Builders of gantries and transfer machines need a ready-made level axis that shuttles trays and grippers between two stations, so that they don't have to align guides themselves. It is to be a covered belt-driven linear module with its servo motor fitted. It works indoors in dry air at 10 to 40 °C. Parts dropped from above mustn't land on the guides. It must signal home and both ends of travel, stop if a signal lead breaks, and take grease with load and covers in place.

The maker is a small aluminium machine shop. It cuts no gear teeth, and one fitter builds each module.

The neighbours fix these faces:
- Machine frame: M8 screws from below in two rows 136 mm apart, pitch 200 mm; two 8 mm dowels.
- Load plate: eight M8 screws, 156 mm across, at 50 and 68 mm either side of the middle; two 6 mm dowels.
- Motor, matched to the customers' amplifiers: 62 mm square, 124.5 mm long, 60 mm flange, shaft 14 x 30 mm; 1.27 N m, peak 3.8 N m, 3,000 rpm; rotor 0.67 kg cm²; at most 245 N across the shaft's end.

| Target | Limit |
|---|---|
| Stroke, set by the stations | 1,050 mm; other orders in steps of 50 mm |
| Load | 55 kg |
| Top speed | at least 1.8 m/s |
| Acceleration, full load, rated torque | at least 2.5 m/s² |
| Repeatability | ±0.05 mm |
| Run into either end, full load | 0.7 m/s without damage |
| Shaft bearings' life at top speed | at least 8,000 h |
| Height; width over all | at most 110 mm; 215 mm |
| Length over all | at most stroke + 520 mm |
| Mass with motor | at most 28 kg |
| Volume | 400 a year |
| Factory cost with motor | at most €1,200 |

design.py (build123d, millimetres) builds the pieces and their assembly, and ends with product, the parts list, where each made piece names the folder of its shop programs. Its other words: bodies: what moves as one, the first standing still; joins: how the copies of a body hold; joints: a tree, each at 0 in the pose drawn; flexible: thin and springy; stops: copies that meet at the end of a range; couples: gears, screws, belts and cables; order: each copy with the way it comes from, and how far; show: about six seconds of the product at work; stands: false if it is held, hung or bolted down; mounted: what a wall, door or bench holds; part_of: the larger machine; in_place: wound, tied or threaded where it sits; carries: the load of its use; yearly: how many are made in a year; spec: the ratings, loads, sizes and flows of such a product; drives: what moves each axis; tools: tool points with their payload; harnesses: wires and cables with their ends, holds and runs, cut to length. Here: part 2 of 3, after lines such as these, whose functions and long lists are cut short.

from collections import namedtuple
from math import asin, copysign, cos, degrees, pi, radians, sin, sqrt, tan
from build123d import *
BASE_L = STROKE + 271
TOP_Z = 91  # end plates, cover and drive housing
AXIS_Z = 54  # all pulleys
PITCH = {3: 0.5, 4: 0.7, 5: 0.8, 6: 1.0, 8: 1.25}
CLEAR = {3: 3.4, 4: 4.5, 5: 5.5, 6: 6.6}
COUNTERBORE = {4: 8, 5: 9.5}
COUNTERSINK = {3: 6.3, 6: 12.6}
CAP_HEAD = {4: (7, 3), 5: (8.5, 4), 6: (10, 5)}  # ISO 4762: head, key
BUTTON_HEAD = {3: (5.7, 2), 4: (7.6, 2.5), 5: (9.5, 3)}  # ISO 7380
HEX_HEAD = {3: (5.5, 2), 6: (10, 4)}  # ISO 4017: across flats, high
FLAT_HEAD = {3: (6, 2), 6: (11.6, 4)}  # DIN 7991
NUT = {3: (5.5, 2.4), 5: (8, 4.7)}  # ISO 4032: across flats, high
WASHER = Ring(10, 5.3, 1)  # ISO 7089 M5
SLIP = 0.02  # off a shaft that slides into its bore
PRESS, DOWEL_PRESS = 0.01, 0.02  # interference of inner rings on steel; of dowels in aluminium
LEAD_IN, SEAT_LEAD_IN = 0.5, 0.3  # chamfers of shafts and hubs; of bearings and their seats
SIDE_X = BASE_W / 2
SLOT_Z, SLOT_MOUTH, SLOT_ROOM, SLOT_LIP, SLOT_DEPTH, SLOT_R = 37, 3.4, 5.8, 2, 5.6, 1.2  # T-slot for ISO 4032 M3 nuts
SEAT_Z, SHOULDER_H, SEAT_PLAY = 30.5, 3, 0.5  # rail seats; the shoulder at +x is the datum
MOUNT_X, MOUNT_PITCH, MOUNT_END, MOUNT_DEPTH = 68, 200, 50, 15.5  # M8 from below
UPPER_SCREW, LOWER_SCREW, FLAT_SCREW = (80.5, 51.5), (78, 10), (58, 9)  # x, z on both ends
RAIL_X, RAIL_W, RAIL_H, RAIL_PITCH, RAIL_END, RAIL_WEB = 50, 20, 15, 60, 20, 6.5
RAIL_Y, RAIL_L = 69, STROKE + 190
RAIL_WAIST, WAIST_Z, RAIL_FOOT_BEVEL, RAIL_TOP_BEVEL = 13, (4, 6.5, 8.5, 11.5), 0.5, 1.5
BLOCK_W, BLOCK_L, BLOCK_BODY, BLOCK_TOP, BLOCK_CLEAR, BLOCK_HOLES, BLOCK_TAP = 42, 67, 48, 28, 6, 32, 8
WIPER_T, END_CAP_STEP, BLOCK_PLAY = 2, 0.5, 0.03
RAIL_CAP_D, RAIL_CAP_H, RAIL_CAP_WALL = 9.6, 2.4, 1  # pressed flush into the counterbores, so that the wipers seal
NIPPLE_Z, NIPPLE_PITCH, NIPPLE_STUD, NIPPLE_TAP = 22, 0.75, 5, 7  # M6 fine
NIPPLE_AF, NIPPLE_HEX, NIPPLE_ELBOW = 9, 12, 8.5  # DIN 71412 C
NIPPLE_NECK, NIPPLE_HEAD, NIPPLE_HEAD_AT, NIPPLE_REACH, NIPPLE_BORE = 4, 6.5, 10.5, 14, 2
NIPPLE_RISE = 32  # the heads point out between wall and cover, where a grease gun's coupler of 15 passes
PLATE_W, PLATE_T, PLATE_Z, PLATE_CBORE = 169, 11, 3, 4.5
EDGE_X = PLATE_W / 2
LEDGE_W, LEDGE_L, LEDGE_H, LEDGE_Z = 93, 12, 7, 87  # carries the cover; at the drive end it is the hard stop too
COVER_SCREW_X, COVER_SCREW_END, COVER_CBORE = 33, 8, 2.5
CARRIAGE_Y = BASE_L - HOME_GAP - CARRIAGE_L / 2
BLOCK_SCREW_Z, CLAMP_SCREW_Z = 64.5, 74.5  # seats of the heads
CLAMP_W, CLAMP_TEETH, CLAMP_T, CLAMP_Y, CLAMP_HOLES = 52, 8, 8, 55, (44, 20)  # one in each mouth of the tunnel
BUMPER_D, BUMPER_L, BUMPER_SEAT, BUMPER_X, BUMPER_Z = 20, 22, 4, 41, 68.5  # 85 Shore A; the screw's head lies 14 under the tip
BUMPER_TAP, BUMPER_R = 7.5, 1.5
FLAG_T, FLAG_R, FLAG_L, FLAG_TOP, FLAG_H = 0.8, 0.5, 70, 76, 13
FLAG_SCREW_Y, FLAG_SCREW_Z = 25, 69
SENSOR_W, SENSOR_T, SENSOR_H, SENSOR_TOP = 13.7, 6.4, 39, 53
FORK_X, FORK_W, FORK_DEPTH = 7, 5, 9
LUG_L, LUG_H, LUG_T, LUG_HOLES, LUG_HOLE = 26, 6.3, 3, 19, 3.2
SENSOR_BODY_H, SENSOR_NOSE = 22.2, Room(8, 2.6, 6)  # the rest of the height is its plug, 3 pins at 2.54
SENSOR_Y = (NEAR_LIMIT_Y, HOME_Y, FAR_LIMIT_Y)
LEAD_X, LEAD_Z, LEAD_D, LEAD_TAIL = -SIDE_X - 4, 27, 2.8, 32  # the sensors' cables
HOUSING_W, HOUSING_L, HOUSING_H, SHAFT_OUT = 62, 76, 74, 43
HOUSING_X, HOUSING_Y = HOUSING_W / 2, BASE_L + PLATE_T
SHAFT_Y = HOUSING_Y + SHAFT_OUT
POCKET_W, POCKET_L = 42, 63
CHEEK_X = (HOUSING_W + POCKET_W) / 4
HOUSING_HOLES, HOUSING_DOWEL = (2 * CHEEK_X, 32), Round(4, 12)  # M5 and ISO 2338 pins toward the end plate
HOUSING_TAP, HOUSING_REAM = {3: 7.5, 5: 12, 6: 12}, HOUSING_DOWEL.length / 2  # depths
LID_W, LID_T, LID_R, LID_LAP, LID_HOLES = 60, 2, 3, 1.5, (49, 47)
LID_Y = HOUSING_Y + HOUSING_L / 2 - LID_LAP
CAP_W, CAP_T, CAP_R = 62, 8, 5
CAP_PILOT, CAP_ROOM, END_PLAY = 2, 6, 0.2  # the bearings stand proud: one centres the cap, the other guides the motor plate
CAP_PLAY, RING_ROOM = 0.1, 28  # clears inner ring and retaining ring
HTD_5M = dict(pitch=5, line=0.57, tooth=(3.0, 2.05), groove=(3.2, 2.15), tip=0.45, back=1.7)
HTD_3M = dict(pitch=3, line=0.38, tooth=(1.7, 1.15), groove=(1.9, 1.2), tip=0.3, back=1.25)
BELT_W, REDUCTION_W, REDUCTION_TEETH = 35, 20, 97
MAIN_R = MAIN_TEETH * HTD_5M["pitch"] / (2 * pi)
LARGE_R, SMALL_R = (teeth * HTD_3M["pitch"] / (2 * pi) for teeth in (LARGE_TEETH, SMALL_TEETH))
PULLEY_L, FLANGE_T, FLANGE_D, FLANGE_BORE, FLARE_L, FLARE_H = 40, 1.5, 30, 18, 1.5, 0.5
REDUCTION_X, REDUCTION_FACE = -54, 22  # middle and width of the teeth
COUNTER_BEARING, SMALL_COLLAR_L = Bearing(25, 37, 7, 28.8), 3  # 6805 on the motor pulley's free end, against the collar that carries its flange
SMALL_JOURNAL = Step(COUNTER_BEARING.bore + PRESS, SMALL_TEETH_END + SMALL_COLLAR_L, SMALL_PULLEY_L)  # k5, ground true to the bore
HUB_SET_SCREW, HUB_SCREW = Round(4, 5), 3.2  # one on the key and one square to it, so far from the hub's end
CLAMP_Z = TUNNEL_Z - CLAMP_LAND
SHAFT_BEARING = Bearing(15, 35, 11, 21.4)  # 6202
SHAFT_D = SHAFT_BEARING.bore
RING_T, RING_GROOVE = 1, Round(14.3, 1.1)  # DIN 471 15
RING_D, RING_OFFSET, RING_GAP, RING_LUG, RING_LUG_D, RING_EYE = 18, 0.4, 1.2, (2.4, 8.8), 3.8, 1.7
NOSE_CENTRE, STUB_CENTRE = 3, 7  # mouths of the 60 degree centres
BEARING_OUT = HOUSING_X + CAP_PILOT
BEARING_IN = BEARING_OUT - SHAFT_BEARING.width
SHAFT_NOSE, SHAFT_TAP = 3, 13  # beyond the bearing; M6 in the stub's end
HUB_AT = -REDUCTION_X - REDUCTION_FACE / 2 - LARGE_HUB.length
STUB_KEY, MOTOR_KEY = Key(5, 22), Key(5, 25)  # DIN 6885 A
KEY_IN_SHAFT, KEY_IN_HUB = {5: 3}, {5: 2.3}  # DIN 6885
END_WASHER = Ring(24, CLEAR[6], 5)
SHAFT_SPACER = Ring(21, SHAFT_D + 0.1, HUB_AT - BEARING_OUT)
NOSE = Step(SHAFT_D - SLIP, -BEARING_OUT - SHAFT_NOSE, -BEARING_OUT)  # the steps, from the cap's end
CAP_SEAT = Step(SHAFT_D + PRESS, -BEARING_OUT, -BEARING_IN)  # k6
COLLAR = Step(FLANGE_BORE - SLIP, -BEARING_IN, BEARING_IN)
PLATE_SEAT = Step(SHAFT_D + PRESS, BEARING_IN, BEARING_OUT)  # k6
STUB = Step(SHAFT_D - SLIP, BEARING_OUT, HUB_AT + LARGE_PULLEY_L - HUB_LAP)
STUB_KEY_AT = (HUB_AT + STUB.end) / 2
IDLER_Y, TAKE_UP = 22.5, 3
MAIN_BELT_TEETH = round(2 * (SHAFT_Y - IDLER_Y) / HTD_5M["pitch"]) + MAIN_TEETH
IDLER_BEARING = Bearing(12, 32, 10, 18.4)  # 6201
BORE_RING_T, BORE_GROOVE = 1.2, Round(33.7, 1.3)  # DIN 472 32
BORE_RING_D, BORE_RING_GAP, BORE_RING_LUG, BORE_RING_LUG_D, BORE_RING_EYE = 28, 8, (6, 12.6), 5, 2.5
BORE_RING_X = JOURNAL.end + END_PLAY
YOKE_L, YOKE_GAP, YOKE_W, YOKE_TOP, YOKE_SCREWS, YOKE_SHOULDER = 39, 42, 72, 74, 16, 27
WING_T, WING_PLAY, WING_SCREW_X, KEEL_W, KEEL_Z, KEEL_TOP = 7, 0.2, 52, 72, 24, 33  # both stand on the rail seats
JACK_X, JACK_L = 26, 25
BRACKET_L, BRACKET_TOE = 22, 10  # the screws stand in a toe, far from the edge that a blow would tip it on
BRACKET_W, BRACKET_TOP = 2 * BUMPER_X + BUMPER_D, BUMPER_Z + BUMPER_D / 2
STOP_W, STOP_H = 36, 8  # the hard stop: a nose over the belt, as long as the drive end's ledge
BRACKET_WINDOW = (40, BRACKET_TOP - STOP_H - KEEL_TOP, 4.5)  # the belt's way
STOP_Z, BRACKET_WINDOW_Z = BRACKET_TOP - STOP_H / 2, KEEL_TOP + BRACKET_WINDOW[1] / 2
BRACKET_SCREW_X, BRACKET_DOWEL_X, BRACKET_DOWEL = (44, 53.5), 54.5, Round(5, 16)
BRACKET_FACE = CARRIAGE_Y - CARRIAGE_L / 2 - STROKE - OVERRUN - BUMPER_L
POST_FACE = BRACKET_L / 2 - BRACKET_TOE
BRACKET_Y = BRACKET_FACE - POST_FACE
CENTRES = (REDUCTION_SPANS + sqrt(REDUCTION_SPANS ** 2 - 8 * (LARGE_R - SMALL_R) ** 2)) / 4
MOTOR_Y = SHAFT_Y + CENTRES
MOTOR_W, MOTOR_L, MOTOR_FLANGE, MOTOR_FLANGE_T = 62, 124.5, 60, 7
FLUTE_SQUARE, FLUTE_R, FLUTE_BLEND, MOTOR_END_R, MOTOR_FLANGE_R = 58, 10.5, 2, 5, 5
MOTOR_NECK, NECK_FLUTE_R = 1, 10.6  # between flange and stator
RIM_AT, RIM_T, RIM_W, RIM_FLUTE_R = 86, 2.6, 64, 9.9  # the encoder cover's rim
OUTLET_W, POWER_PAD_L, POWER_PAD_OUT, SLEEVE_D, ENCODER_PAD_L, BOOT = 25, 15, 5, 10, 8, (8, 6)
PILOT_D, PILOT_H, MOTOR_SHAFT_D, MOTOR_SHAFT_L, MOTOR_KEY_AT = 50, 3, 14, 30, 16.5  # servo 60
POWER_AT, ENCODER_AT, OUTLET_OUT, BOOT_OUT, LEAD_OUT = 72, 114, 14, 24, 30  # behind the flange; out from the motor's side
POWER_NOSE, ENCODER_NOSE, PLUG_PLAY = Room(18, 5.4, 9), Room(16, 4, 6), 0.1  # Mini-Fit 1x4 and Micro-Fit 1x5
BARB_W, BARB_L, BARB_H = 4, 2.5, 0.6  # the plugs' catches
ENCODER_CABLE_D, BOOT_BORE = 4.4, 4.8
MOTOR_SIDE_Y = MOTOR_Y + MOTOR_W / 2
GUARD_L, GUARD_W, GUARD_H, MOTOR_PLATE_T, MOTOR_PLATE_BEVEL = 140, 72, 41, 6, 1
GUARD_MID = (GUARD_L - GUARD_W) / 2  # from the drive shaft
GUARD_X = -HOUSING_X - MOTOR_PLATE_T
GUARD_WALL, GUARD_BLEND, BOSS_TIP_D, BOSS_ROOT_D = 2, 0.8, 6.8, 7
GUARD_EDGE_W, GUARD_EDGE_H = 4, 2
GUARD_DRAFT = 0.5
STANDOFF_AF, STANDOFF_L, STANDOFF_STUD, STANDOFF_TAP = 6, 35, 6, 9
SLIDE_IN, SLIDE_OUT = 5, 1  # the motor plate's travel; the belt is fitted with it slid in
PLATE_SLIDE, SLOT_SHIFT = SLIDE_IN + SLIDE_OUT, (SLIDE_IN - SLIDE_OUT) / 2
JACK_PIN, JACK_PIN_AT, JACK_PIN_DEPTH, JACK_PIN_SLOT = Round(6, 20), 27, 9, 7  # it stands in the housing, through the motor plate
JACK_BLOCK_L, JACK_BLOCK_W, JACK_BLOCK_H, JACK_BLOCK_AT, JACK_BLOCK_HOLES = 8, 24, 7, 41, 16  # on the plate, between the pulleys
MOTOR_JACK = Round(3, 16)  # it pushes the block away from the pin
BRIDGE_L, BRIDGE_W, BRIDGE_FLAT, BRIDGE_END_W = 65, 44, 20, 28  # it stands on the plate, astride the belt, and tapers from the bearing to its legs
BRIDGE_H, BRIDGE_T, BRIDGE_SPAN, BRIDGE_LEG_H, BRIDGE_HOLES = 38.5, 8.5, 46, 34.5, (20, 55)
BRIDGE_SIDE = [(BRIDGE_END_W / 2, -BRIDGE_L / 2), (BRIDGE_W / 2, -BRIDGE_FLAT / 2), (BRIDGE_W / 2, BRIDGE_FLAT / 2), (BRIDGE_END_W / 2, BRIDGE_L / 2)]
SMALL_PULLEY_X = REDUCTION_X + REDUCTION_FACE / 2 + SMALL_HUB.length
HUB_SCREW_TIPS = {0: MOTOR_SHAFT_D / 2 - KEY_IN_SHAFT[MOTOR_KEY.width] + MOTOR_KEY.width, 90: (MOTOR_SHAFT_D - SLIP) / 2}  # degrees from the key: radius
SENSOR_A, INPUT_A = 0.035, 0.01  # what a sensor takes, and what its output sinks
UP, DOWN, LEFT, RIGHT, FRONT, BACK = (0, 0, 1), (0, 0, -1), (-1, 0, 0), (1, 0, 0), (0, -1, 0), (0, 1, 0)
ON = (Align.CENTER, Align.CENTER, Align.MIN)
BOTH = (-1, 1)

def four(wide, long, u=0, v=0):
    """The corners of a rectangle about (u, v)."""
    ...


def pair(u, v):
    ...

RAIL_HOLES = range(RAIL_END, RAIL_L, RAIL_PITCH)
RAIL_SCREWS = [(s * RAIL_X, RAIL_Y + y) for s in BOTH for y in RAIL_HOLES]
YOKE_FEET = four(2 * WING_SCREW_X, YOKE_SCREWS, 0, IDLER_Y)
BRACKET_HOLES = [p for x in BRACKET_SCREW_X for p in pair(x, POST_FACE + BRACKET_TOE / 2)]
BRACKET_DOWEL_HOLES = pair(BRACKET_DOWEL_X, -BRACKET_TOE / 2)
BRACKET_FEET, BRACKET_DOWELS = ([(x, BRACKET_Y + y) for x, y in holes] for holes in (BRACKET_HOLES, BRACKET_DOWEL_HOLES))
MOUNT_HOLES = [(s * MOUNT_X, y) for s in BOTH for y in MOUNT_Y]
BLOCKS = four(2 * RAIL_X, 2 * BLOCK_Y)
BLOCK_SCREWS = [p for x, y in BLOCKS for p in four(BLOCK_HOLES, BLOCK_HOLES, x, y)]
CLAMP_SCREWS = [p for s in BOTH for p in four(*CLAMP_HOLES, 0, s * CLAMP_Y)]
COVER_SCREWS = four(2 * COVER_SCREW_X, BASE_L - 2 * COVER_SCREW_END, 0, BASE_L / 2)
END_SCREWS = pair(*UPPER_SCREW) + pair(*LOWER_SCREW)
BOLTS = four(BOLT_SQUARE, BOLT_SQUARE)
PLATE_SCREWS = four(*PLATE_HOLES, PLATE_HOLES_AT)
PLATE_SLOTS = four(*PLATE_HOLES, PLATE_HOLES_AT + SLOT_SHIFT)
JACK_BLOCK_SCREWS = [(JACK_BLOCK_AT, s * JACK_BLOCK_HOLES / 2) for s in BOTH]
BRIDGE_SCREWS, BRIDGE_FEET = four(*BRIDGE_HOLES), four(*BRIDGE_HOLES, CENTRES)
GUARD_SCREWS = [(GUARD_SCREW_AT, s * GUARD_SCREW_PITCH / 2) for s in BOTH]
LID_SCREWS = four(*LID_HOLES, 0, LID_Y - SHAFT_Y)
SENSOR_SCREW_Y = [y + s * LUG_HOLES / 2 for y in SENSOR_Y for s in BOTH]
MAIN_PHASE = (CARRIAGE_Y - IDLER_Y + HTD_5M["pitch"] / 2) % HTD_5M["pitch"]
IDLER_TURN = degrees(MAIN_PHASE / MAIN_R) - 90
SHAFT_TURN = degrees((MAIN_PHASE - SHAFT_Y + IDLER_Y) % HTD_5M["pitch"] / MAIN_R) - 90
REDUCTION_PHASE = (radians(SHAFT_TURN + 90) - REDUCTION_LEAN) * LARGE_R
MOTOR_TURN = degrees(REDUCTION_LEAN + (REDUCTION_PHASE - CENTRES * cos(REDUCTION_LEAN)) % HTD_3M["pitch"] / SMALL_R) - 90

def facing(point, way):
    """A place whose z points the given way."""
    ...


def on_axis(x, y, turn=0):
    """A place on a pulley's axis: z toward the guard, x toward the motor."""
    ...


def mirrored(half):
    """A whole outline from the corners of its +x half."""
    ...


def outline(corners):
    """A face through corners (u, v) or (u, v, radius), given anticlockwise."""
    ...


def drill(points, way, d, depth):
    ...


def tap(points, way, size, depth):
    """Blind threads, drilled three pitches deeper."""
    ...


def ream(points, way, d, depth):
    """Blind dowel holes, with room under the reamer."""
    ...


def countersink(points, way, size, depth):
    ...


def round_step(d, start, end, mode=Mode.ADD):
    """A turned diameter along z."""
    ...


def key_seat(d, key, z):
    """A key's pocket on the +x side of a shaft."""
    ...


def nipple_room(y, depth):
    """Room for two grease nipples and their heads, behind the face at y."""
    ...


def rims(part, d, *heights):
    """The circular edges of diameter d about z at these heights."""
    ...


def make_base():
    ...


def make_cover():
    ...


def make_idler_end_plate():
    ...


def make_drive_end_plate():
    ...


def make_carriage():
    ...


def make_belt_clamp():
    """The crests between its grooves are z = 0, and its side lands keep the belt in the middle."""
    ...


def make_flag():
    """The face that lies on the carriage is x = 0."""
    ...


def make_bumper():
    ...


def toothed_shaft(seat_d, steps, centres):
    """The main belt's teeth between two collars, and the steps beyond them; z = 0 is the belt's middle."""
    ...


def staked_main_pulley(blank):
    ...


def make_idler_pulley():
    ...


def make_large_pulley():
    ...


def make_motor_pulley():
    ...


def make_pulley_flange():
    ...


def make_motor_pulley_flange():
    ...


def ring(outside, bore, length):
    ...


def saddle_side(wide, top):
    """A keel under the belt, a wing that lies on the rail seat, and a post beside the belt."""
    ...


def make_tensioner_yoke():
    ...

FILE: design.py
def make_stop_bracket():
    with BuildPart() as bracket:
        with BuildSketch(Plane.XZ):
            add(outline(mirrored(saddle_side(BRACKET_W, BRACKET_TOP))))
            with Locations((0, BRACKET_WINDOW_Z)):
                RectangleRounded(*BRACKET_WINDOW, mode=Mode.SUBTRACT)
        extrude(amount=BRACKET_L / 2, both=True)
        with Locations((0, POST_FACE + BRACKET_TOE / 2, SEAT_Z + WING_T)):
            Box(BRACKET_W, BRACKET_TOE, BRACKET_TOP, align=ON, mode=Mode.SUBTRACT)
        with BuildSketch(Plane.XZ.offset(-POST_FACE)):
            with Locations((0, STOP_Z)):
                Rectangle(STOP_W, STOP_H)
        extrude(amount=-LEDGE_L)
        nipple_room(POST_FACE, BRACKET_L - BRACKET_TOE)
        drill([(x, y, SEAT_Z) for x, y in BRACKET_HOLES], UP, CLEAR[5], WING_T)
        drill([(x, y, SEAT_Z) for x, y in BRACKET_DOWEL_HOLES], UP, BRACKET_DOWEL.d - DOWEL_PRESS, WING_T)
        drill([(x, POST_FACE, z) for x, z in pair(JACK_X, AXIS_Z)], FRONT, 5, BRACKET_L - BRACKET_TOE)  # M5
        tap([(x, POST_FACE, z) for x, z in pair(BUMPER_X, BUMPER_Z)], FRONT, 4, BUMPER_TAP)
    return bracket.part


# ---------------------------------------------------------------- Drive end

def make_drive_housing():
    """The origin is the middle of the shaft's axis."""
    with BuildPart() as housing:
        with BuildSketch():
            with Locations((0, -SHAFT_OUT)):
                Rectangle(HOUSING_W, HOUSING_L, align=(Align.CENTER, Align.MIN))
                Rectangle(POCKET_W, POCKET_L, align=(Align.CENTER, Align.MIN), mode=Mode.SUBTRACT)
        extrude(amount=HOUSING_H / 2, both=True)
        drill([(-HOUSING_X, 0, 0)], RIGHT, SHAFT_BEARING.outside, HOUSING_W)
        chamfer([e for e in housing.edges().filter_by(GeomType.CIRCLE) if abs(e.arc_center.X) > HOUSING_X - 1], SEAT_LEAD_IN)
        tap([(HOUSING_X, y, z) for y, z in BOLTS], LEFT, 6, HOUSING_TAP[6])
        tap([(-HOUSING_X, y, z) for y, z in PLATE_SCREWS], RIGHT, 5, HOUSING_TAP[5])
        for s in BOTH:
            tap([(x, y, s * HOUSING_H / 2) for x, y in LID_SCREWS], (0, 0, -s), 3, HOUSING_TAP[3])
        tap([(x, -SHAFT_OUT, z) for x, z in four(*HOUSING_HOLES)], BACK, 5, HOUSING_TAP[5])
        ream([(s * CHEEK_X, -SHAFT_OUT, 0) for s in BOTH], BACK, HOUSING_DOWEL.d - DOWEL_PRESS, HOUSING_REAM)
        ream([(-HOUSING_X, JACK_PIN_AT, 0)], RIGHT, JACK_PIN.d - DOWEL_PRESS, JACK_PIN_DEPTH)
    return housing.part


def make_housing_lid():
    with BuildPart() as lid:
        with BuildSketch():
            RectangleRounded(LID_W, HOUSING_L, LID_R)
        extrude(amount=LID_T)
        countersink([(x, y, LID_T) for x, y in four(*LID_HOLES)], DOWN, 3, LID_T)
    return lid.part


def make_bearing_cap():
    with BuildPart() as cap:
        with BuildSketch():
            RectangleRounded(CAP_W, CAP_W, CAP_R)
        extrude(amount=CAP_T)
        drill([(0, 0, 0)], UP, SHAFT_BEARING.outside + CAP_PLAY, CAP_PILOT + END_PLAY)
        drill([(0, 0, 0)], UP, RING_ROOM, CAP_ROOM)
        drill([(x, y, 0) for x, y in BOLTS], UP, CLEAR[6], CAP_T)
    return cap.part


def drive_shaft_blank():
    """z runs toward the guard."""
    groove = ring(COLLAR.d, *RING_GROOVE)
    with BuildPart() as shaft:
        add(toothed_shaft(CAP_SEAT.d, (NOSE, CAP_SEAT, PLATE_SEAT, STUB), (NOSE_CENTRE, STUB_CENTRE)))
        with Locations((0, 0, NOSE.end - RING_GROOVE.length)):
            add(groove, mode=Mode.SUBTRACT)
        key_seat(SHAFT_D, STUB_KEY, STUB_KEY_AT)
        tap([(0, 0, STUB.end)], DOWN, 6, SHAFT_TAP)
    return shaft.part


def make_drive_shaft():
    return staked_main_pulley(drive_shaft_blank())


def make_shaft_spacer():
    return ring(*SHAFT_SPACER)


def make_end_washer():
    return ring(*END_WASHER)


def make_motor_plate():
    """The origin is on the drive shaft's axis, in the face that lies on the housing."""
    with BuildPart() as plate:
        with BuildSketch() as face:
            with Locations((GUARD_MID, 0)):
                Rectangle(GUARD_L, GUARD_W)
            chamfer(face.vertices(), MOTOR_PLATE_BEVEL)
            with Locations((SLOT_SHIFT, 0)):
                SlotCenterToCenter(PLATE_SLIDE, RING_ROOM, mode=Mode.SUBTRACT)
            with Locations(((JACK_PIN_AT + SLIDE_IN) / 2, 0)):
                SlotCenterToCenter(JACK_PIN_AT + SLIDE_IN, JACK_PIN_SLOT, mode=Mode.SUBTRACT)
            with Locations(*PLATE_SLOTS):
                SlotCenterToCenter(PLATE_SLIDE, CLEAR[5], mode=Mode.SUBTRACT)
        extrude(amount=MOTOR_PLATE_T)
        with BuildSketch():  # the recess slides on the bearing's outer ring
            with Locations((SLOT_SHIFT, 0)):
                SlotCenterToCenter(PLATE_SLIDE, SHAFT_BEARING.outside + CAP_PLAY)
        extrude(amount=CAP_PILOT, mode=Mode.SUBTRACT)
        drill([(CENTRES, 0, 0)], UP, PILOT_D, MOTOR_PLATE_T)  # servo 60 input: pilot H7 and four M5
        chamfer(plate.edges().filter_by(GeomType.CIRCLE).group_by(Axis.Z)[0].sort_by(SortBy.RADIUS)[-1], SEAT_LEAD_IN)
        drill([(CENTRES + x, y, 0) for x, y in BOLTS], UP, 5, MOTOR_PLATE_T)
        drill([(x, y, 0) for x, y in GUARD_SCREWS + JACK_BLOCK_SCREWS + BRIDGE_FEET], UP, 4, MOTOR_PLATE_T)  # M4
    return plate.part


def make_jack_block():
    with BuildPart() as block:
        with BuildSketch():
            Rectangle(JACK_BLOCK_L, JACK_BLOCK_W)
        extrude(amount=JACK_BLOCK_H)
        drill([(0, y, 0) for _, y in JACK_BLOCK_SCREWS], UP, CLEAR[4], JACK_BLOCK_H)
        drill([(JACK_BLOCK_L / 2, 0, JACK_BLOCK_H / 2)], LEFT, MOTOR_JACK.d, JACK_BLOCK_L)  # M3
    return block.part


def make_bearing_bridge():
    """The origin is on the motor's axis, in the plane of the feet."""
    with BuildPart() as bridge:
        with BuildSketch():
            add(outline(mirrored(BRIDGE_SIDE)))
        extrude(amount=BRIDGE_H)
        Box(BRIDGE_W, BRIDGE_SPAN, BRIDGE_H - BRIDGE_T, align=ON, mode=Mode.SUBTRACT)
        with Locations(*[(0, s * BRIDGE_L / 2, BRIDGE_LEG_H) for s in BOTH]):  # seats for the screws' heads
            Box(BRIDGE_W, BRIDGE_L - BRIDGE_SPAN, BRIDGE_T, align=ON, mode=Mode.SUBTRACT)
        drill([(0, 0, 0)], UP, COUNTER_BEARING.outside, BRIDGE_H)  # H7; the outer ring floats, as the motor's own bearing locates the shaft
        chamfer(rims(bridge, COUNTER_BEARING.outside, BRIDGE_H - BRIDGE_T), SEAT_LEAD_IN)
        drill([(x, y, 0) for x, y in BRIDGE_SCREWS], UP, CLEAR[4], BRIDGE_LEG_H)
    return bridge.part


def guard_form(inset):
    """The guard's outside, or its room: drafted sides, and a shallow round edge."""
    top, edge = GUARD_H - inset, GUARD_H - GUARD_EDGE_H - inset / 2
    with BuildPart() as form:
        for plane, size, mode in ((Plane.XZ, GUARD_L, Mode.ADD), (Plane.YZ, GUARD_W, Mode.INTERSECT)):
            rim = size / 2 - inset
            side = rim - edge * tan(radians(GUARD_DRAFT))
            with BuildSketch(plane):
                with BuildLine():
                    Polyline((0, 0), (rim, 0), (side, edge))
                    TangentArc((side - GUARD_EDGE_W, top), (side, edge), tangent=(1, 0))
                    Line((side - GUARD_EDGE_W, top), (0, top))
                    mirror(about=Plane.YZ)
                make_face()
            extrude(amount=GUARD_L, both=True, mode=mode)
        if inset:
            fillet(form.edges().filter_by_position(Axis.Z, inset, GUARD_H), GUARD_BLEND)
    return form.part


def make_guard():
    """The origin is the middle of its open side."""
    screws = [(x - GUARD_MID, y, STANDOFF_L) for x, y in GUARD_SCREWS]
    with BuildPart() as guard:
        add(guard_form(0))
        add(guard_form(GUARD_WALL), mode=Mode.SUBTRACT)
        with Locations(*screws):  # bosses that stand on the standoffs
            Cone(BOSS_TIP_D / 2, BOSS_ROOT_D / 2, GUARD_H - GUARD_WALL - STANDOFF_L, align=ON)
        fillet(guard.faces().filter_by(GeomType.CONE).edges().filter_by_position(Axis.Z, STANDOFF_L + 1, GUARD_H), GUARD_WALL / 4)
        drill(screws, UP, CLEAR[4], GUARD_H - STANDOFF_L)
    return guard.part


# ---------------------------------------------------------------- Bought units

def rail_section(play=0):
    half, waist, top = RAIL_W / 2 + play, RAIL_WAIST / 2 + play, RAIL_H + play
    return outline(mirrored([(half - RAIL_FOOT_BEVEL, 0), (half, RAIL_FOOT_BEVEL), *zip((half, waist, waist, half), WAIST_Z),
                             (half, top - RAIL_TOP_BEVEL), (half - RAIL_TOP_BEVEL, top)]))


def make_rail():
    with BuildPart() as rail:
        extrude(Plane.XZ * rail_section(), -RAIL_L)
        drill([(0, y, RAIL_H) for y in RAIL_HOLES], DOWN, 6, RAIL_H)
        drill([(0, y, RAIL_H) for y in RAIL_HOLES], DOWN, COUNTERBORE[5], RAIL_H - RAIL_WEB)
    return rail.part


def make_rail_cap():
    """Its top is z = 0."""
    with BuildPart() as cap:
        round_step(RAIL_CAP_D, -RAIL_CAP_H, 0)
        chamfer(rims(cap, RAIL_CAP_D, -RAIL_CAP_H), SEAT_LEAD_IN)
        round_step(RAIL_CAP_D - 2 * RAIL_CAP_WALL, -RAIL_CAP_H, -RAIL_CAP_WALL, Mode.SUBTRACT)
    return cap.part


def make_guide_block():
    """The origin is on the rail's foot; the grease nipple points to +y."""
    with BuildPart() as block:
        with Locations((0, 0, BLOCK_CLEAR)):
            for k, length in enumerate((BLOCK_BODY, BLOCK_L - 2 * WIPER_T, BLOCK_L)):  # body, end caps, wipers
                Box(BLOCK_W - 2 * k * END_CAP_STEP, length, BLOCK_TOP - BLOCK_CLEAR - k * END_CAP_STEP, align=ON)
        drill([(0, BLOCK_L / 2, NIPPLE_Z)], FRONT, 6, NIPPLE_TAP)
        extrude(Plane.XZ * rail_section(BLOCK_PLAY), BLOCK_L, both=True, mode=Mode.SUBTRACT)
        drill([(x, y, BLOCK_TOP) for x, y in four(BLOCK_HOLES, BLOCK_HOLES)], DOWN, 5, BLOCK_TAP)
    return block.part


def make_grease_nipple():
    """The stud points to -z, and the head to +x."""
    neck, root = NIPPLE_NECK / 2, NIPPLE_AF / 2
    with BuildPart() as nipple:
        with BuildSketch():
            RegularPolygon(root, 6, major_radius=False, rotation=30)
        extrude(amount=NIPPLE_HEX)
        round_step(6, -NIPPLE_STUD, 0)
        with BuildSketch(Plane.XY.offset(NIPPLE_ELBOW)):
            Polygon((root, 0), (NIPPLE_REACH, 0), (NIPPLE_REACH, neck), (NIPPLE_HEAD_AT, NIPPLE_HEAD / 2), (NIPPLE_HEAD_AT, neck), (root, neck), align=None)
        revolve(axis=Axis((0, 0, NIPPLE_ELBOW), RIGHT))
        round_step(1.5 * NIPPLE_BORE, -NIPPLE_STUD, NIPPLE_ELBOW + NIPPLE_BORE, Mode.SUBTRACT)
        drill([(0, 0, NIPPLE_ELBOW)], RIGHT, NIPPLE_BORE, NIPPLE_REACH)
    return nipple.part


def belt_loop(first, second, centres):
    """A taut band round two circles on the x axis."""
    lean = asin((first - second) / centres)
    a, b = (first * sin(lean), first * cos(lean)), (centres + second * sin(lean), second * cos(lean))
    with BuildLine() as loop:
        ThreePointArc(a, (-first, 0), (a[0], -a[1]))
        Line((a[0], -a[1]), (b[0], -b[1]))
        ThreePointArc((b[0], -b[1]), (centres + second, 0), b)
        Line(b, a)
    return loop.wire()


def belt_point(first, second, centres, along, out):
    """A point so far along the pitch line, and so far outside it."""
    lean = asin((first - second) / centres)
    span, wrap = centres * cos(lean), second * (pi - 2 * lean)
    if along < 0:
        x, radius, turn, run = 0, first, lean - pi / 2 + along / first, 0
    elif along < span:
        x, radius, turn, run = 0, first, lean - pi / 2, along
    elif along < span + wrap:
        x, radius, turn, run = centres, second, lean - pi / 2 + (along - span) / second, 0
    elif along < 2 * span + wrap:
        x, radius, turn, run = centres, second, pi / 2 - lean, along - span - wrap
    else:
        x, radius, turn, run = 0, first, pi / 2 - lean + (along - 2 * span - wrap) / first, 0
    return x + (radius + out) * cos(turn) - run * sin(turn), (radius + out) * sin(turn) + run * cos(turn)


def toothed_belt(belt, teeth, first, second, centres, width, phase):
    line, back, (wide, high) = belt["line"], belt["back"] - belt["line"], belt["tooth"]
    form = [(-wide / 2, 0), (-wide / 2, high - wide / 2), (0, high), (wide / 2, high - wide / 2), (wide / 2, 0)]
    rows = [[belt_point(first, second, centres, phase + k * belt["pitch"] + u, -line - v) for u, v in form] for k in range(teeth)]
    inside = []
    for (a, b, crest, c, d), following in zip(rows, rows[1:] + rows[:1]):
        inside += [Edge.make_line(a, b), Edge.make_three_point_arc(b, crest, c), Edge.make_line(c, d), Edge.make_line(d, following[0])]
    with BuildPart() as band:
        extrude(Face(belt_loop(first + back, second + back, centres), [Wire(inside)]).moved(Pos(0, 0, -width / 2)), width, dir=UP, clean=False)
    return band.part


def make_main_belt():
    """Cut from the roll; its ends butt between the two clamps."""
    return toothed_belt(HTD_5M, MAIN_BELT_TEETH, MAIN_R, MAIN_R, SHAFT_Y - IDLER_Y, BELT_W, MAIN_PHASE)


def make_reduction_belt():
    return toothed_belt(HTD_3M, REDUCTION_TEETH, LARGE_R, SMALL_R, CENTRES, REDUCTION_W, REDUCTION_PHASE)


def motor_section(size, flute, blend=0):
    """A square whose corners are fluted for the flange's screws."""
    with BuildSketch() as section:
        Rectangle(size, size)
        with Locations(*four(FLUTE_SQUARE, FLUTE_SQUARE)):
            Circle(flute, mode=Mode.SUBTRACT)
        if blend:
            fillet(section.vertices(), blend)
    return section.sketch

def make_servo_motor():
    """The flange's face is z = 0, and the sockets face +x."""
    with BuildPart() as motor:
        extrude(Plane.XY.offset(-MOTOR_L) * motor_section(MOTOR_W, FLUTE_R, FLUTE_BLEND), MOTOR_L - MOTOR_FLANGE_T - MOTOR_NECK)
        with BuildPart(mode=Mode.INTERSECT) as end:  # the encoder cover's round end
            Box(MOTOR_W, MOTOR_W, 2 * MOTOR_L)
            fillet(end.edges().group_by(Axis.Z)[0], MOTOR_END_R)
        with Locations(*[(x, y, -MOTOR_L) for x, y in four(FLUTE_SQUARE, FLUTE_SQUARE)]):
            add(flute_runout(FLUTE_R, MOTOR_END_R), mode=Mode.SUBTRACT)
        extrude(Plane.XY.offset(-MOTOR_FLANGE_T - MOTOR_NECK) * motor_section(MOTOR_FLANGE, NECK_FLUTE_R), MOTOR_NECK)
        extrude(Plane.XY.offset(-RIM_AT) * motor_section(RIM_W, RIM_FLUTE_R), RIM_T)
        with BuildSketch():
            RectangleRounded(MOTOR_FLANGE, MOTOR_FLANGE, MOTOR_FLANGE_R)
            with Locations(*BOLTS):
                Circle(CLEAR[5] / 2, mode=Mode.SUBTRACT)
        extrude(amount=-MOTOR_FLANGE_T)
        round_step(PILOT_D - SLIP, 0, PILOT_H)
        round_step(MOTOR_SHAFT_D + 0.1, -MOTOR_SHAFT_L, PILOT_H, Mode.SUBTRACT)
        for behind, nose in ((POWER_AT, POWER_NOSE), (ENCODER_AT, ENCODER_NOSE)):
            socket = plug_nose(*nose, PLUG_PLAY)
            with Locations(facing((MOTOR_W / 2, 0, -behind), RIGHT)):
                add(socket, mode=Mode.SUBTRACT)
    return motor.part


def plug_nose(wide, thick, deep, play=0):
    """What goes into a socket whose mouth is z = 0, with a catch that slopes both ways."""
    side = thick / 2 + play
    with BuildPart() as nose:
        with BuildSketch():
            Rectangle(wide + 2 * play, 2 * side)
        extrude(amount=-deep - play)
        with BuildSketch(Plane.YZ):
            Polygon((side, -deep - play), (side + BARB_H, BARB_L - deep + play), (side, BARB_L + BARB_H - deep + play), align=None)
        extrude(amount=BARB_W / 2 + play, both=True)
    return nose.part


def make_power_plug():
    with BuildPart() as plug:
        Box(OUTLET_W, POWER_PAD_L, POWER_PAD_OUT, align=ON)
        round_step(SLEEVE_D, POWER_PAD_OUT, OUTLET_OUT)
        add(plug_nose(*POWER_NOSE))
    return plug.part


def make_encoder_plug():
    with BuildPart() as plug:
        Box(OUTLET_W, ENCODER_PAD_L, OUTLET_OUT, align=ON)
        Box(*BOOT, BOOT_OUT, align=ON)
        round_step(BOOT_BORE, OUTLET_OUT, BOOT_OUT, Mode.SUBTRACT)
        add(plug_nose(*ENCODER_NOSE))
    return plug.part


def flute_runout(flute, radius):
    """What a round edge takes from the mouth of a flute."""
    with BuildPart() as mouth:
        with BuildSketch(Plane.XZ):
            Rectangle(flute + radius, radius, align=Align.MIN)
            with Locations((flute + radius, radius)):
                Circle(radius, mode=Mode.SUBTRACT)
        revolve(axis=Axis.Z)
    return mouth.part


def make_motor_shaft():
    with BuildPart() as shaft:
        Cylinder((MOTOR_SHAFT_D - SLIP) / 2, 2 * MOTOR_SHAFT_L)
        chamfer(shaft.edges().filter_by(GeomType.CIRCLE), LEAD_IN)
        key_seat(MOTOR_SHAFT_D, MOTOR_KEY, MOTOR_KEY_AT)
    return shaft.part


def make_sensor():
    """The origin is on the base's side, in the middle of the T-slot."""
    top, socket = SENSOR_TOP - SLOT_Z, plug_nose(*SENSOR_NOSE, PLUG_PLAY)
    with BuildPart() as sensor:
        with BuildSketch(Plane.XZ):
            with Locations((0, top)):
                Rectangle(SENSOR_W, SENSOR_BODY_H, align=Align.MAX)
            with Locations((-FORK_X, top)):
                Rectangle(FORK_W, 2 * FORK_DEPTH, mode=Mode.SUBTRACT)
        extrude(amount=SENSOR_T / 2, both=True)
        with BuildSketch(Plane.YZ):
            Rectangle(LUG_L, LUG_H)
            with Locations(*pair(LUG_HOLES / 2, 0)):
                Circle(LUG_HOLE / 2, mode=Mode.SUBTRACT)
        extrude(amount=-LUG_T)
        with Locations(facing((-SENSOR_W / 2, 0, top - SENSOR_BODY_H), DOWN)):
            add(socket, mode=Mode.SUBTRACT)
    return sensor.part


def make_sensor_plug():
    with BuildPart() as plug:
        Box(SENSOR_W, SENSOR_T, SENSOR_H - SENSOR_BODY_H, align=ON)
        add(plug_nose(*SENSOR_NOSE))
    return plug.part


def make_inner_ring(bearing):
    with BuildPart() as race:
        add(ring(bearing.inner_ring, bearing.bore, bearing.width))
        chamfer(rims(race, bearing.bore, 0, bearing.width), SEAT_LEAD_IN)
    return race.part


def make_outer_ring(bearing):
    with BuildPart() as race:
        add(ring(bearing.outside, bearing.inner_ring + 0.1, bearing.width))
        chamfer(rims(race, bearing.outside, 0, bearing.width), SEAT_LEAD_IN)
    return race.part


def make_key(key):
    """It stands on x = 0, and lies along z."""
    with BuildPart() as part:
        with BuildSketch(Plane.YZ):
            SlotOverall(key.length, key.width, rotation=90)
        extrude(amount=key.width)
    return part.part


def make_retaining_ring():
    with BuildPart() as clip:
        with BuildSketch():
            with Locations((0, -RING_OFFSET)):
                Circle(RING_D / 2)
            with Locations(*pair(*RING_LUG)):
                Circle(RING_LUG_D / 2)
                Circle(RING_EYE / 2, mode=Mode.SUBTRACT)
            Circle(RING_GROOVE.d / 2, mode=Mode.SUBTRACT)
            Rectangle(RING_GAP, RING_D, align=(Align.CENTER, Align.MIN), mode=Mode.SUBTRACT)
        extrude(amount=RING_T)
    return clip.part


def make_bore_ring():
    with BuildPart() as clip:
        with BuildSketch():
            Circle(BORE_GROOVE.d / 2)
            with Locations((0, RING_OFFSET)):
                Circle(BORE_RING_D / 2, mode=Mode.SUBTRACT)
            with Locations(*pair(*BORE_RING_LUG)):
                Circle(BORE_RING_LUG_D / 2)
                Circle(BORE_RING_EYE / 2, mode=Mode.SUBTRACT)
            Rectangle(BORE_RING_GAP, BORE_GROOVE.d, align=(Align.CENTER, Align.MIN), mode=Mode.SUBTRACT)
        extrude(amount=BORE_RING_T)
    return clip.part


def hex_socket(key, top, depth):
    with BuildSketch(Plane.XY.offset(top)) as socket:
        RegularPolygon(key / 2, 6, major_radius=False)
    extrude(socket.sketch, -depth, mode=Mode.SUBTRACT)


def make_cap_screw(size, length):
    head, key = CAP_HEAD[size]
    with BuildPart() as screw:
        round_step(size, -length, 0)
        round_step(head, 0, size)
        chamfer(rims(screw, head, size) + rims(screw, size, -length), size / 10)
        hex_socket(key, size, 0.55 * size)
    return screw.part


def make_button_screw(size, length):
    (head, key), high = BUTTON_HEAD[size], 0.55 * size
    with BuildPart() as screw:
        with BuildSketch(Plane.XZ):
            with BuildLine():
                side = Polyline((0.2 * head, high), (0, high), (0, -length), (size / 2, -length), (size / 2, 0), (head / 2, 0), (head / 2, 0.15 * high))
                RadiusArc(side @ 0, side @ 1, 0.6 * head)
            make_face()
        revolve(axis=Axis.Z)
        hex_socket(key, high, 0.6 * high)
    return screw.part


def make_flat_screw(size, length):
    """z = 0 is the countersink's mouth, and the head lies a little below it."""
    head, key = FLAT_HEAD[size]
    top = (head - COUNTERSINK[size]) / 2
    with BuildPart() as screw:
        with BuildSketch(Plane.XZ):
            Polygon((0, top - length), (size / 2, top - length), (size / 2, top - (head - size) / 2), (head / 2, top), (0, top), align=None)
        revolve(axis=Axis.Z)
        chamfer(rims(screw, size, top - length), size / 10)
        hex_socket(key, top, 0.4 * size)
    return screw.part


def make_set_screw(size, length):
    with BuildPart() as screw:
        round_step(size, -length, 0)
        chamfer(rims(screw, size, -length), 0.12 * size)
        hex_socket(size / 2, 0, 0.6 * size)
    return screw.part


def make_nut(size):
    flats, high = NUT[size]
    with BuildPart() as nut:
        with BuildSketch():
            RegularPolygon(flats / 2, 6, major_radius=False)
            Circle(size / 2, mode=Mode.SUBTRACT)
        extrude(amount=high)
    return nut.part


def make_hex_screw(size, length):
    flats, high = HEX_HEAD[size]
    with BuildPart() as screw:
        with BuildSketch():
            RegularPolygon(flats / 2, 6, major_radius=False)
        extrude(amount=high)
        round_step(size, -length, 0)
        chamfer(rims(screw, size, -length), size / 10)
    return screw.part


def make_dowel(d, length):
    with BuildPart() as pin:
        round_step(d, 0, length)
        chamfer(pin.edges().filter_by(GeomType.CIRCLE), d / 10)
    return pin.part


def make_standoff():
    with BuildPart() as standoff:
        with BuildSketch():
            RegularPolygon(STANDOFF_AF / 2, 6, major_radius=False)
        extrude(amount=STANDOFF_L)
        round_step(4, -STANDOFF_STUD, 0)
        drill([(0, 0, STANDOFF_L)], DOWN, 4, STANDOFF_TAP)
    return standoff.part


if __name__ == "__main__":
    rail, block, clamp, bumper, sensor = make_rail(), make_guide_block(), make_belt_clamp(), make_bumper(), make_sensor()
    lid, main_flange, pinion_flange = make_housing_lid(), make_pulley_flange(), make_motor_pulley_flange()
    rail_cap, nipple, sensor_plug = make_rail_cap(), make_grease_nipple(), make_sensor_plug()
    m4x10, m4x12, m4x16, m4x40 = (make_cap_screw(4, length) for length in (10, 12, 16, 40))
    m5x8, m5x12, m5x14, m5x16, m5x20 = (make_cap_screw(5, length) for length in (8, 12, 14, 16, 20))
    m6x16, flat_m3, flat_m6, washer = make_cap_screw(6, 16), make_flat_screw(3, 8), make_flat_screw(6, 25), ring(*WASHER)
    button_m3, button_m4x8, button_m4x12, button_m5 = (make_button_screw(*size) for size in ((3, 8), (4, 8), (4, 12), (5, 16)))

    idler_end, drive_end = Pos(0, -PLATE_T, 0), Pos(0, HOUSING_Y, 0) * Rot(0, 0, 180)
    slide = Pos(0, CARRIAGE_Y, 0)
    blocks = [slide * Pos(x, y, SEAT_Z) * Rot(0, 0, 0 if y > 0 else 180) for x, y in BLOCKS]
    nipples = [slide * Plane((x, y + copysign(BLOCK_L / 2, y), SEAT_Z + NIPPLE_Z), x_dir=(copysign(1, x), 0, tan(radians(NIPPLE_RISE))), z_dir=(0, y, 0)).location
               for x, y in BLOCKS]
    idler, shaft = on_axis(0, IDLER_Y, IDLER_TURN), on_axis(0, SHAFT_Y, SHAFT_TURN)
    motor, rotor, pinion = on_axis(-HOUSING_X, MOTOR_Y), on_axis(-HOUSING_X, MOTOR_Y, MOTOR_TURN), on_axis(SMALL_PULLEY_X, MOTOR_Y, MOTOR_TURN)
    guard_face, cap_face = on_axis(GUARD_X, SHAFT_Y), facing((HOUSING_X, SHAFT_Y, AXIS_Z), RIGHT)
    lids = [facing((0, LID_Y, TOP_Z), UP), facing((0, LID_Y, TOP_Z - HOUSING_H), DOWN)]
    bumpers = [facing((s * BUMPER_X, y, BUMPER_Z), way) for y, way in ((BRACKET_FACE, BACK), (BASE_L, FRONT)) for s in BOTH]
    ends = [Rot(0, 0, 0), Rot(180, 0, 0)]  # a pulley's side toward the guard, then the other
    idler_bearings = [idler * end * Pos(0, 0, BEARING_IN) for end in ends]
    shaft_bearings = [shaft * end * Pos(0, 0, BEARING_IN) for end in ends]

    assembly = Compound(children=[
        Location() * make_base(),  # Base-1
        *[Pos(s * RAIL_X, RAIL_Y, SEAT_Z) * rail for s in BOTH],  # Rail
        *[Pos(x, y, SEAT_Z + RAIL_WEB) * m5x16 for x, y in RAIL_SCREWS],  # Rail screw
        *[Pos(x, y, SEAT_Z + RAIL_H) * rail_cap for x, y in RAIL_SCREWS],  # Rail cap
        idler_end * make_idler_end_plate(),  # Idler end plate-1
        drive_end * make_drive_end_plate(),  # Drive end plate-1
        *[end * facing((x, PLATE_CBORE, z), FRONT) * Rot(0, 0, 30) * m4x16 for end in (idler_end, drive_end) for x, z in END_SCREWS],  # End screw
        *[end * facing((x, 0, z), FRONT) * Rot(0, 0, turn) * flat_m6 for end, turn in ((idler_end, 0), (drive_end, 30)) for x, z in pair(*FLAT_SCREW)],  # Flat end screw
        Location() * make_cover(),  # Cover-1
        *[Pos(x, y, TOP_Z - COVER_CBORE) * button_m4x8 for x, y in COVER_SCREWS],  # Cover screw
        *[place * bumper for place in bumpers],  # Bumper
        *[place * Pos(0, 0, BUMPER_SEAT) * m4x10 for place in bumpers],  # Bumper screw

        slide * make_carriage(),  # Carriage-1
        *[place * block for place in blocks],  # Guide block
        *[place * nipple for place in nipples],  # Grease nipple
        *[slide * Pos(x, y, BLOCK_SCREW_Z) * m5x12 for x, y in BLOCK_SCREWS],  # Block screw
        *[slide * Pos(0, s * CLAMP_Y, CLAMP_Z) * clamp for s in BOTH],  # Belt clamp
        *[slide * Pos(x, y, CLAMP_SCREW_Z) * m4x16 for x, y in CLAMP_SCREWS],  # Clamp screw
        slide * Pos(-EDGE_X, 0, 0) * make_flag(),  # Flag-1
        *[slide * facing((-EDGE_X - FLAG_T, y, z), LEFT) * m5x8 for y, z in pair(FLAG_SCREW_Y, FLAG_SCREW_Z)],  # Flag screw
        *[Pos(-SIDE_X, y, SLOT_Z) * sensor for y in SENSOR_Y],  # Sensor
        *[facing((-SIDE_X - LUG_T, y, SLOT_Z), LEFT) * button_m3 for y in SENSOR_SCREW_Y],  # Sensor screw
        *[facing((SLOT_LIP - SIDE_X, y, SLOT_Z), RIGHT) * make_nut(3) for y in SENSOR_SCREW_Y],  # Slot nut
        *[facing((-SIDE_X - SENSOR_W / 2, y, SENSOR_TOP - SENSOR_BODY_H), DOWN) * sensor_plug for y in SENSOR_Y],  # Sensor plug

        on_axis(0, IDLER_Y) * make_main_belt(),  # Main belt-1
        Pos(0, IDLER_Y, 0) * make_tensioner_yoke(),  # Tensioner yoke-1
        *[Pos(x, y, SEAT_Z + WING_T) * washer for x, y in YOKE_FEET],  # Yoke washer
        *[Pos(x, y, SEAT_Z + WING_T + WASHER.length) * m5x20 for x, y in YOKE_FEET],  # Yoke screw
        idler * make_idler_pulley(),  # Idler pulley-1
        *[wheel * end * Pos(0, 0, PULLEY_L / 2 - FLANGE_T) * main_flange for wheel in (idler, shaft) for end in ends],  # Pulley flange
        *[place * make_inner_ring(IDLER_BEARING) for place in idler_bearings],  # Idler bearing inner
        *[place * make_outer_ring(IDLER_BEARING) for place in idler_bearings],  # Idler bearing outer
        facing((BORE_RING_X, IDLER_Y, AXIS_Z), RIGHT) * make_bore_ring(),  # Idler retaining ring-1
        Pos(0, BRACKET_Y, 0) * make_stop_bracket(),  # Stop bracket-1
        *[Pos(x, y, SEAT_Z + WING_T) * m5x20 for x, y in BRACKET_FEET],  # Bracket screw
        *[facing((x, y, SEAT_Z + WING_T), DOWN) * make_dowel(*BRACKET_DOWEL) for x, y in BRACKET_DOWELS],  # Bracket dowel
        *[facing((s * JACK_X, IDLER_Y + YOKE_L / 2 + JACK_L, AXIS_Z), BACK) * make_set_screw(5, JACK_L) for s in BOTH],  # Jack screw
        *[facing((s * JACK_X, BRACKET_FACE, AXIS_Z), BACK) * make_nut(5) for s in BOTH],  # Jack nut

        Pos(0, SHAFT_Y, AXIS_Z) * make_drive_housing(),  # Drive housing-1
        *[facing((x, BASE_L, z), FRONT) * m5x20 for x, z in four(*HOUSING_HOLES, 0, AXIS_Z)],  # Housing screw
        *[facing((s * CHEEK_X, HOUSING_Y - HOUSING_DOWEL.length / 2, AXIS_Z), BACK) * make_dowel(*HOUSING_DOWEL) for s in BOTH],  # Housing dowel
        *[place * lid for place in lids],  # Housing lid
        *[place * Pos(x, y, LID_T) * flat_m3 for place in lids for x, y in four(*LID_HOLES)],  # Lid screw
        cap_face * make_bearing_cap(),  # Bearing cap-1
        *[cap_face * Pos(x, y, CAP_T) * m6x16 for x, y in BOLTS],  # Cap screw
        shaft * make_drive_shaft(),  # Drive shaft-1
        shaft * Pos(0, 0, BEARING_OUT) * make_shaft_spacer(),  # Shaft spacer-1
        *[place * make_inner_ring(SHAFT_BEARING) for place in shaft_bearings],  # Shaft bearing inner
        *[place * make_outer_ring(SHAFT_BEARING) for place in shaft_bearings],  # Shaft bearing outer
        shaft * Pos(0, 0, -BEARING_OUT - RING_T) * make_retaining_ring(),  # Retaining ring-1
        shaft * Pos(0, 0, HUB_AT) * make_large_pulley(),  # Large pulley-1
        shaft * Pos(SHAFT_D / 2 - KEY_IN_SHAFT[STUB_KEY.width], 0, STUB_KEY_AT) * make_key(STUB_KEY),  # Large pulley key-1
        shaft * Pos(0, 0, REDUCTION_FACE / 2 - REDUCTION_X) * make_end_washer(),  # End washer-1
        shaft * Pos(0, 0, REDUCTION_FACE / 2 - REDUCTION_X + END_WASHER.length) * make_hex_screw(6, 16),  # Shaft screw-1

        on_axis(-HOUSING_X, SHAFT_Y) * make_motor_plate(),  # Motor plate-1
        *[guard_face * Pos(x, y) * washer for x, y in PLATE_SCREWS],  # Motor plate washer
        *[guard_face * Pos(x, y, WASHER.length) * button_m5 for x, y in PLATE_SCREWS],  # Motor plate screw
        on_axis(JACK_PIN_DEPTH - HOUSING_X, SHAFT_Y + JACK_PIN_AT) * make_dowel(*JACK_PIN),  # Jack pin-1
        guard_face * Pos(JACK_BLOCK_AT, 0) * make_jack_block(),  # Jack block-1
        *[guard_face * Pos(x, y, JACK_BLOCK_H) * m4x12 for x, y in JACK_BLOCK_SCREWS],  # Jack block screw
        guard_face * facing((JACK_PIN_AT + JACK_PIN.d / 2 + MOTOR_JACK.length, 0, JACK_BLOCK_H / 2), RIGHT) * make_hex_screw(*MOTOR_JACK),  # Motor jack screw-1
        motor * make_servo_motor(),  # Servo motor-1
        motor * facing((MOTOR_W / 2, 0, -POWER_AT), RIGHT) * make_power_plug(),  # Power plug-1
        motor * facing((MOTOR_W / 2, 0, -ENCODER_AT), RIGHT) * make_encoder_plug(),  # Encoder plug-1
        *[facing((MOTOR_FLANGE_T - HOUSING_X, MOTOR_Y + y, AXIS_Z + z), RIGHT) * m5x14 for y, z in BOLTS],  # Motor screw
        rotor * make_motor_shaft(),  # Motor shaft-1
        rotor * Pos(MOTOR_SHAFT_D / 2 - KEY_IN_SHAFT[MOTOR_KEY.width], 0, MOTOR_KEY_AT) * make_key(MOTOR_KEY),  # Motor key-1
        pinion * make_motor_pulley(),  # Motor pulley-1
        *[on_axis(REDUCTION_X, MOTOR_Y) * end * Pos(0, 0, REDUCTION_FACE / 2) * pinion_flange for end in ends],  # Motor pulley flange
        *[pinion * Rot(0, 0, turn) * facing((tip + HUB_SET_SCREW.length, 0, HUB_SCREW), RIGHT) * make_set_screw(*HUB_SET_SCREW) for turn, tip in HUB_SCREW_TIPS.items()],  # Hub set screw
        pinion * Pos(0, 0, SMALL_JOURNAL.start) * make_inner_ring(COUNTER_BEARING),  # Counter bearing inner-1
        pinion * Pos(0, 0, SMALL_JOURNAL.start) * make_outer_ring(COUNTER_BEARING),  # Counter bearing outer-1
        on_axis(REDUCTION_X, SHAFT_Y) * make_reduction_belt(),  # Reduction belt-1
        guard_face * Pos(CENTRES, 0) * make_bearing_bridge(),  # Bearing bridge-1
        *[guard_face * Pos(x, y, BRIDGE_LEG_H) * m4x40 for x, y in BRIDGE_FEET],  # Bridge screw
        *[guard_face * Pos(x, y) * make_standoff() for x, y in GUARD_SCREWS],  # Standoff
        guard_face * Pos(GUARD_MID, 0) * make_guard(),  # Guard-1
        *[guard_face * Pos(x, y, GUARD_H) * button_m4x12 for x, y in GUARD_SCREWS],  # Guard screw
    ])


# ---------------------------------------------------------------- Product

def copies(name, last, first=1):
    return [f"{name}-{k}" for k in range(first, last + 1)]


def made(name, material, finish, **more):
    return {name: {"folder": name.lower().replace(" ", "_"), "material": material, "finish": finish, **more}}


def thread(size, start, end, male=False, pitch=None):
    return {"male": male, "d": size, "pitch": pitch or PITCH[size], "from": start, "to": end}


def flat_screw(size, length):
    top = (FLAT_HEAD[size][0] - COUNTERSINK[size]) / 2
    return {"bought": f"countersunk socket screw DIN 7991 M{size}x{length}", "material": "stainless steel 304", "finish": BRIGHT,
            "threads": [thread(size, (0, 0, (size - COUNTERSINK[size]) / 2), (0, 0, top - length), male=True)]}


def put(names, way=None, travel=0):
    return {"put": [names] if isinstance(names, str) else names, **({"from": way, "travel": travel} if way else {})}


def bearing_rings(name, k):
    return [f"{name} bearing inner-{k}", f"{name} bearing outer-{k}"]


def radial(turn):
    """The way of a key or set screw on a pulley's axis."""
    return 0, cos(radians(turn)), -sin(radians(turn))


def host_cable(name, unit, plug, by, start, way, end, kind, d, cores):
    """A cable that plugs into a unit, drawn for a short way; it goes on to the host's cabinet."""
    return {"name": name,
            "ends": {"unit": {"on": unit, "drawn": plug, "by": by, "at": start, "out": way, "row": UP},
                     "host": {"by": "open", "at": end, "out": [-v for v in way]}},
            "runs": [["unit", abs(end[1] - start[1]), "host"]],
            "cables": [{"kind": kind, "d": d, "from": "unit", "to": "host",
                        "cores": [[net, str(pin), str(pin), colour, amps] for pin, (net, colour, amps) in enumerate(cores, 1)]}]}


def motor_cable(name, plug, by, behind, kind, d, cores):
    start, end = ((behind - HOUSING_X, MOTOR_SIDE_Y + out, AXIS_Z) for out in (OUTLET_OUT, LEAD_OUT))
    return host_cable(name, "Servo motor-1", plug, by, start, BACK, end, kind, d, cores)


def sensor_cable(name, k, way):
    start, end = ((LEAD_X, SENSOR_Y[k - 1] + way[1] * out, LEAD_Z) for out in (SENSOR_T / 2, LEAD_TAIL))
    cores = [("+24V", "brown", SENSOR_A), (name.upper().replace(" ", "_"), "black", INPUT_A), ("0V", "blue", SENSOR_A + INPUT_A)]
    return host_cable(name, f"Sensor-{k}", f"Sensor plug-{k}", "KK 3", start, way, end, "3x0.09 cable", LEAD_D, cores)


EXTRUDED, MILLED, TURNED = "aluminium 6063-T6", "aluminium 6061-T6", "free-cutting steel 11SMnPb30"
ANODISED, BRIGHT, BLACK = "#dcdcd6 anodised aluminium", "stainless steel", "blackened steel"
GUIDE = f"linear ball guide 20, low blocks on a 20 x 15 rail {RAIL_L} long"
SENSOR = "slotted photo sensor 24 V 35 mA, NPN, slot 5, with socket"
SERVO = "AC servo motor 220 V 400 W 1.27 N m 3000 rpm, 60 flange, rotor 0.67 kg cm2, with encoder"

# Supplies, all from the host machine's cabinet, which also holds the fuses, the motor's overload trip and the stop button:
#   servo amplifier, 220 V three-phase, 2.8 A -> "Motor power" cable -> Power plug -> motor windings and earth
#   amplifier's encoder port, 5 V, 0.2 A      -> "Encoder" cable -> Encoder plug -> encoder; the screen is on pin 5
#   control supply, 24 V, 0.14 A, fused 1 A   -> "Near limit", "Home" and "Far limit" cables -> Sensor plugs -> sensors
#   NPN outputs, on while lit, so that a broken cable stops the axis -> the same cables -> the amplifier's limit and home inputs
product = {
    "name": "Belt-driven linear module 170 with servo motor",
    "yearly": 400,
    "part_of": "gantry or transfer machine",
    "stands": False,
    "mounted": ["Base-1"],
    "pieces": {
        **made("Base", EXTRUDED, ANODISED, threads=[thread(8, (x, y, 0), (x, y, MOUNT_DEPTH)) for x, y in MOUNT_HOLES]),
        **made("Cover", EXTRUDED, ANODISED),
        **made("Idler end plate", MILLED, ANODISED),
        **made("Drive end plate", MILLED, ANODISED),
        **made("Bumper", "rubber PU", "black rubber"),
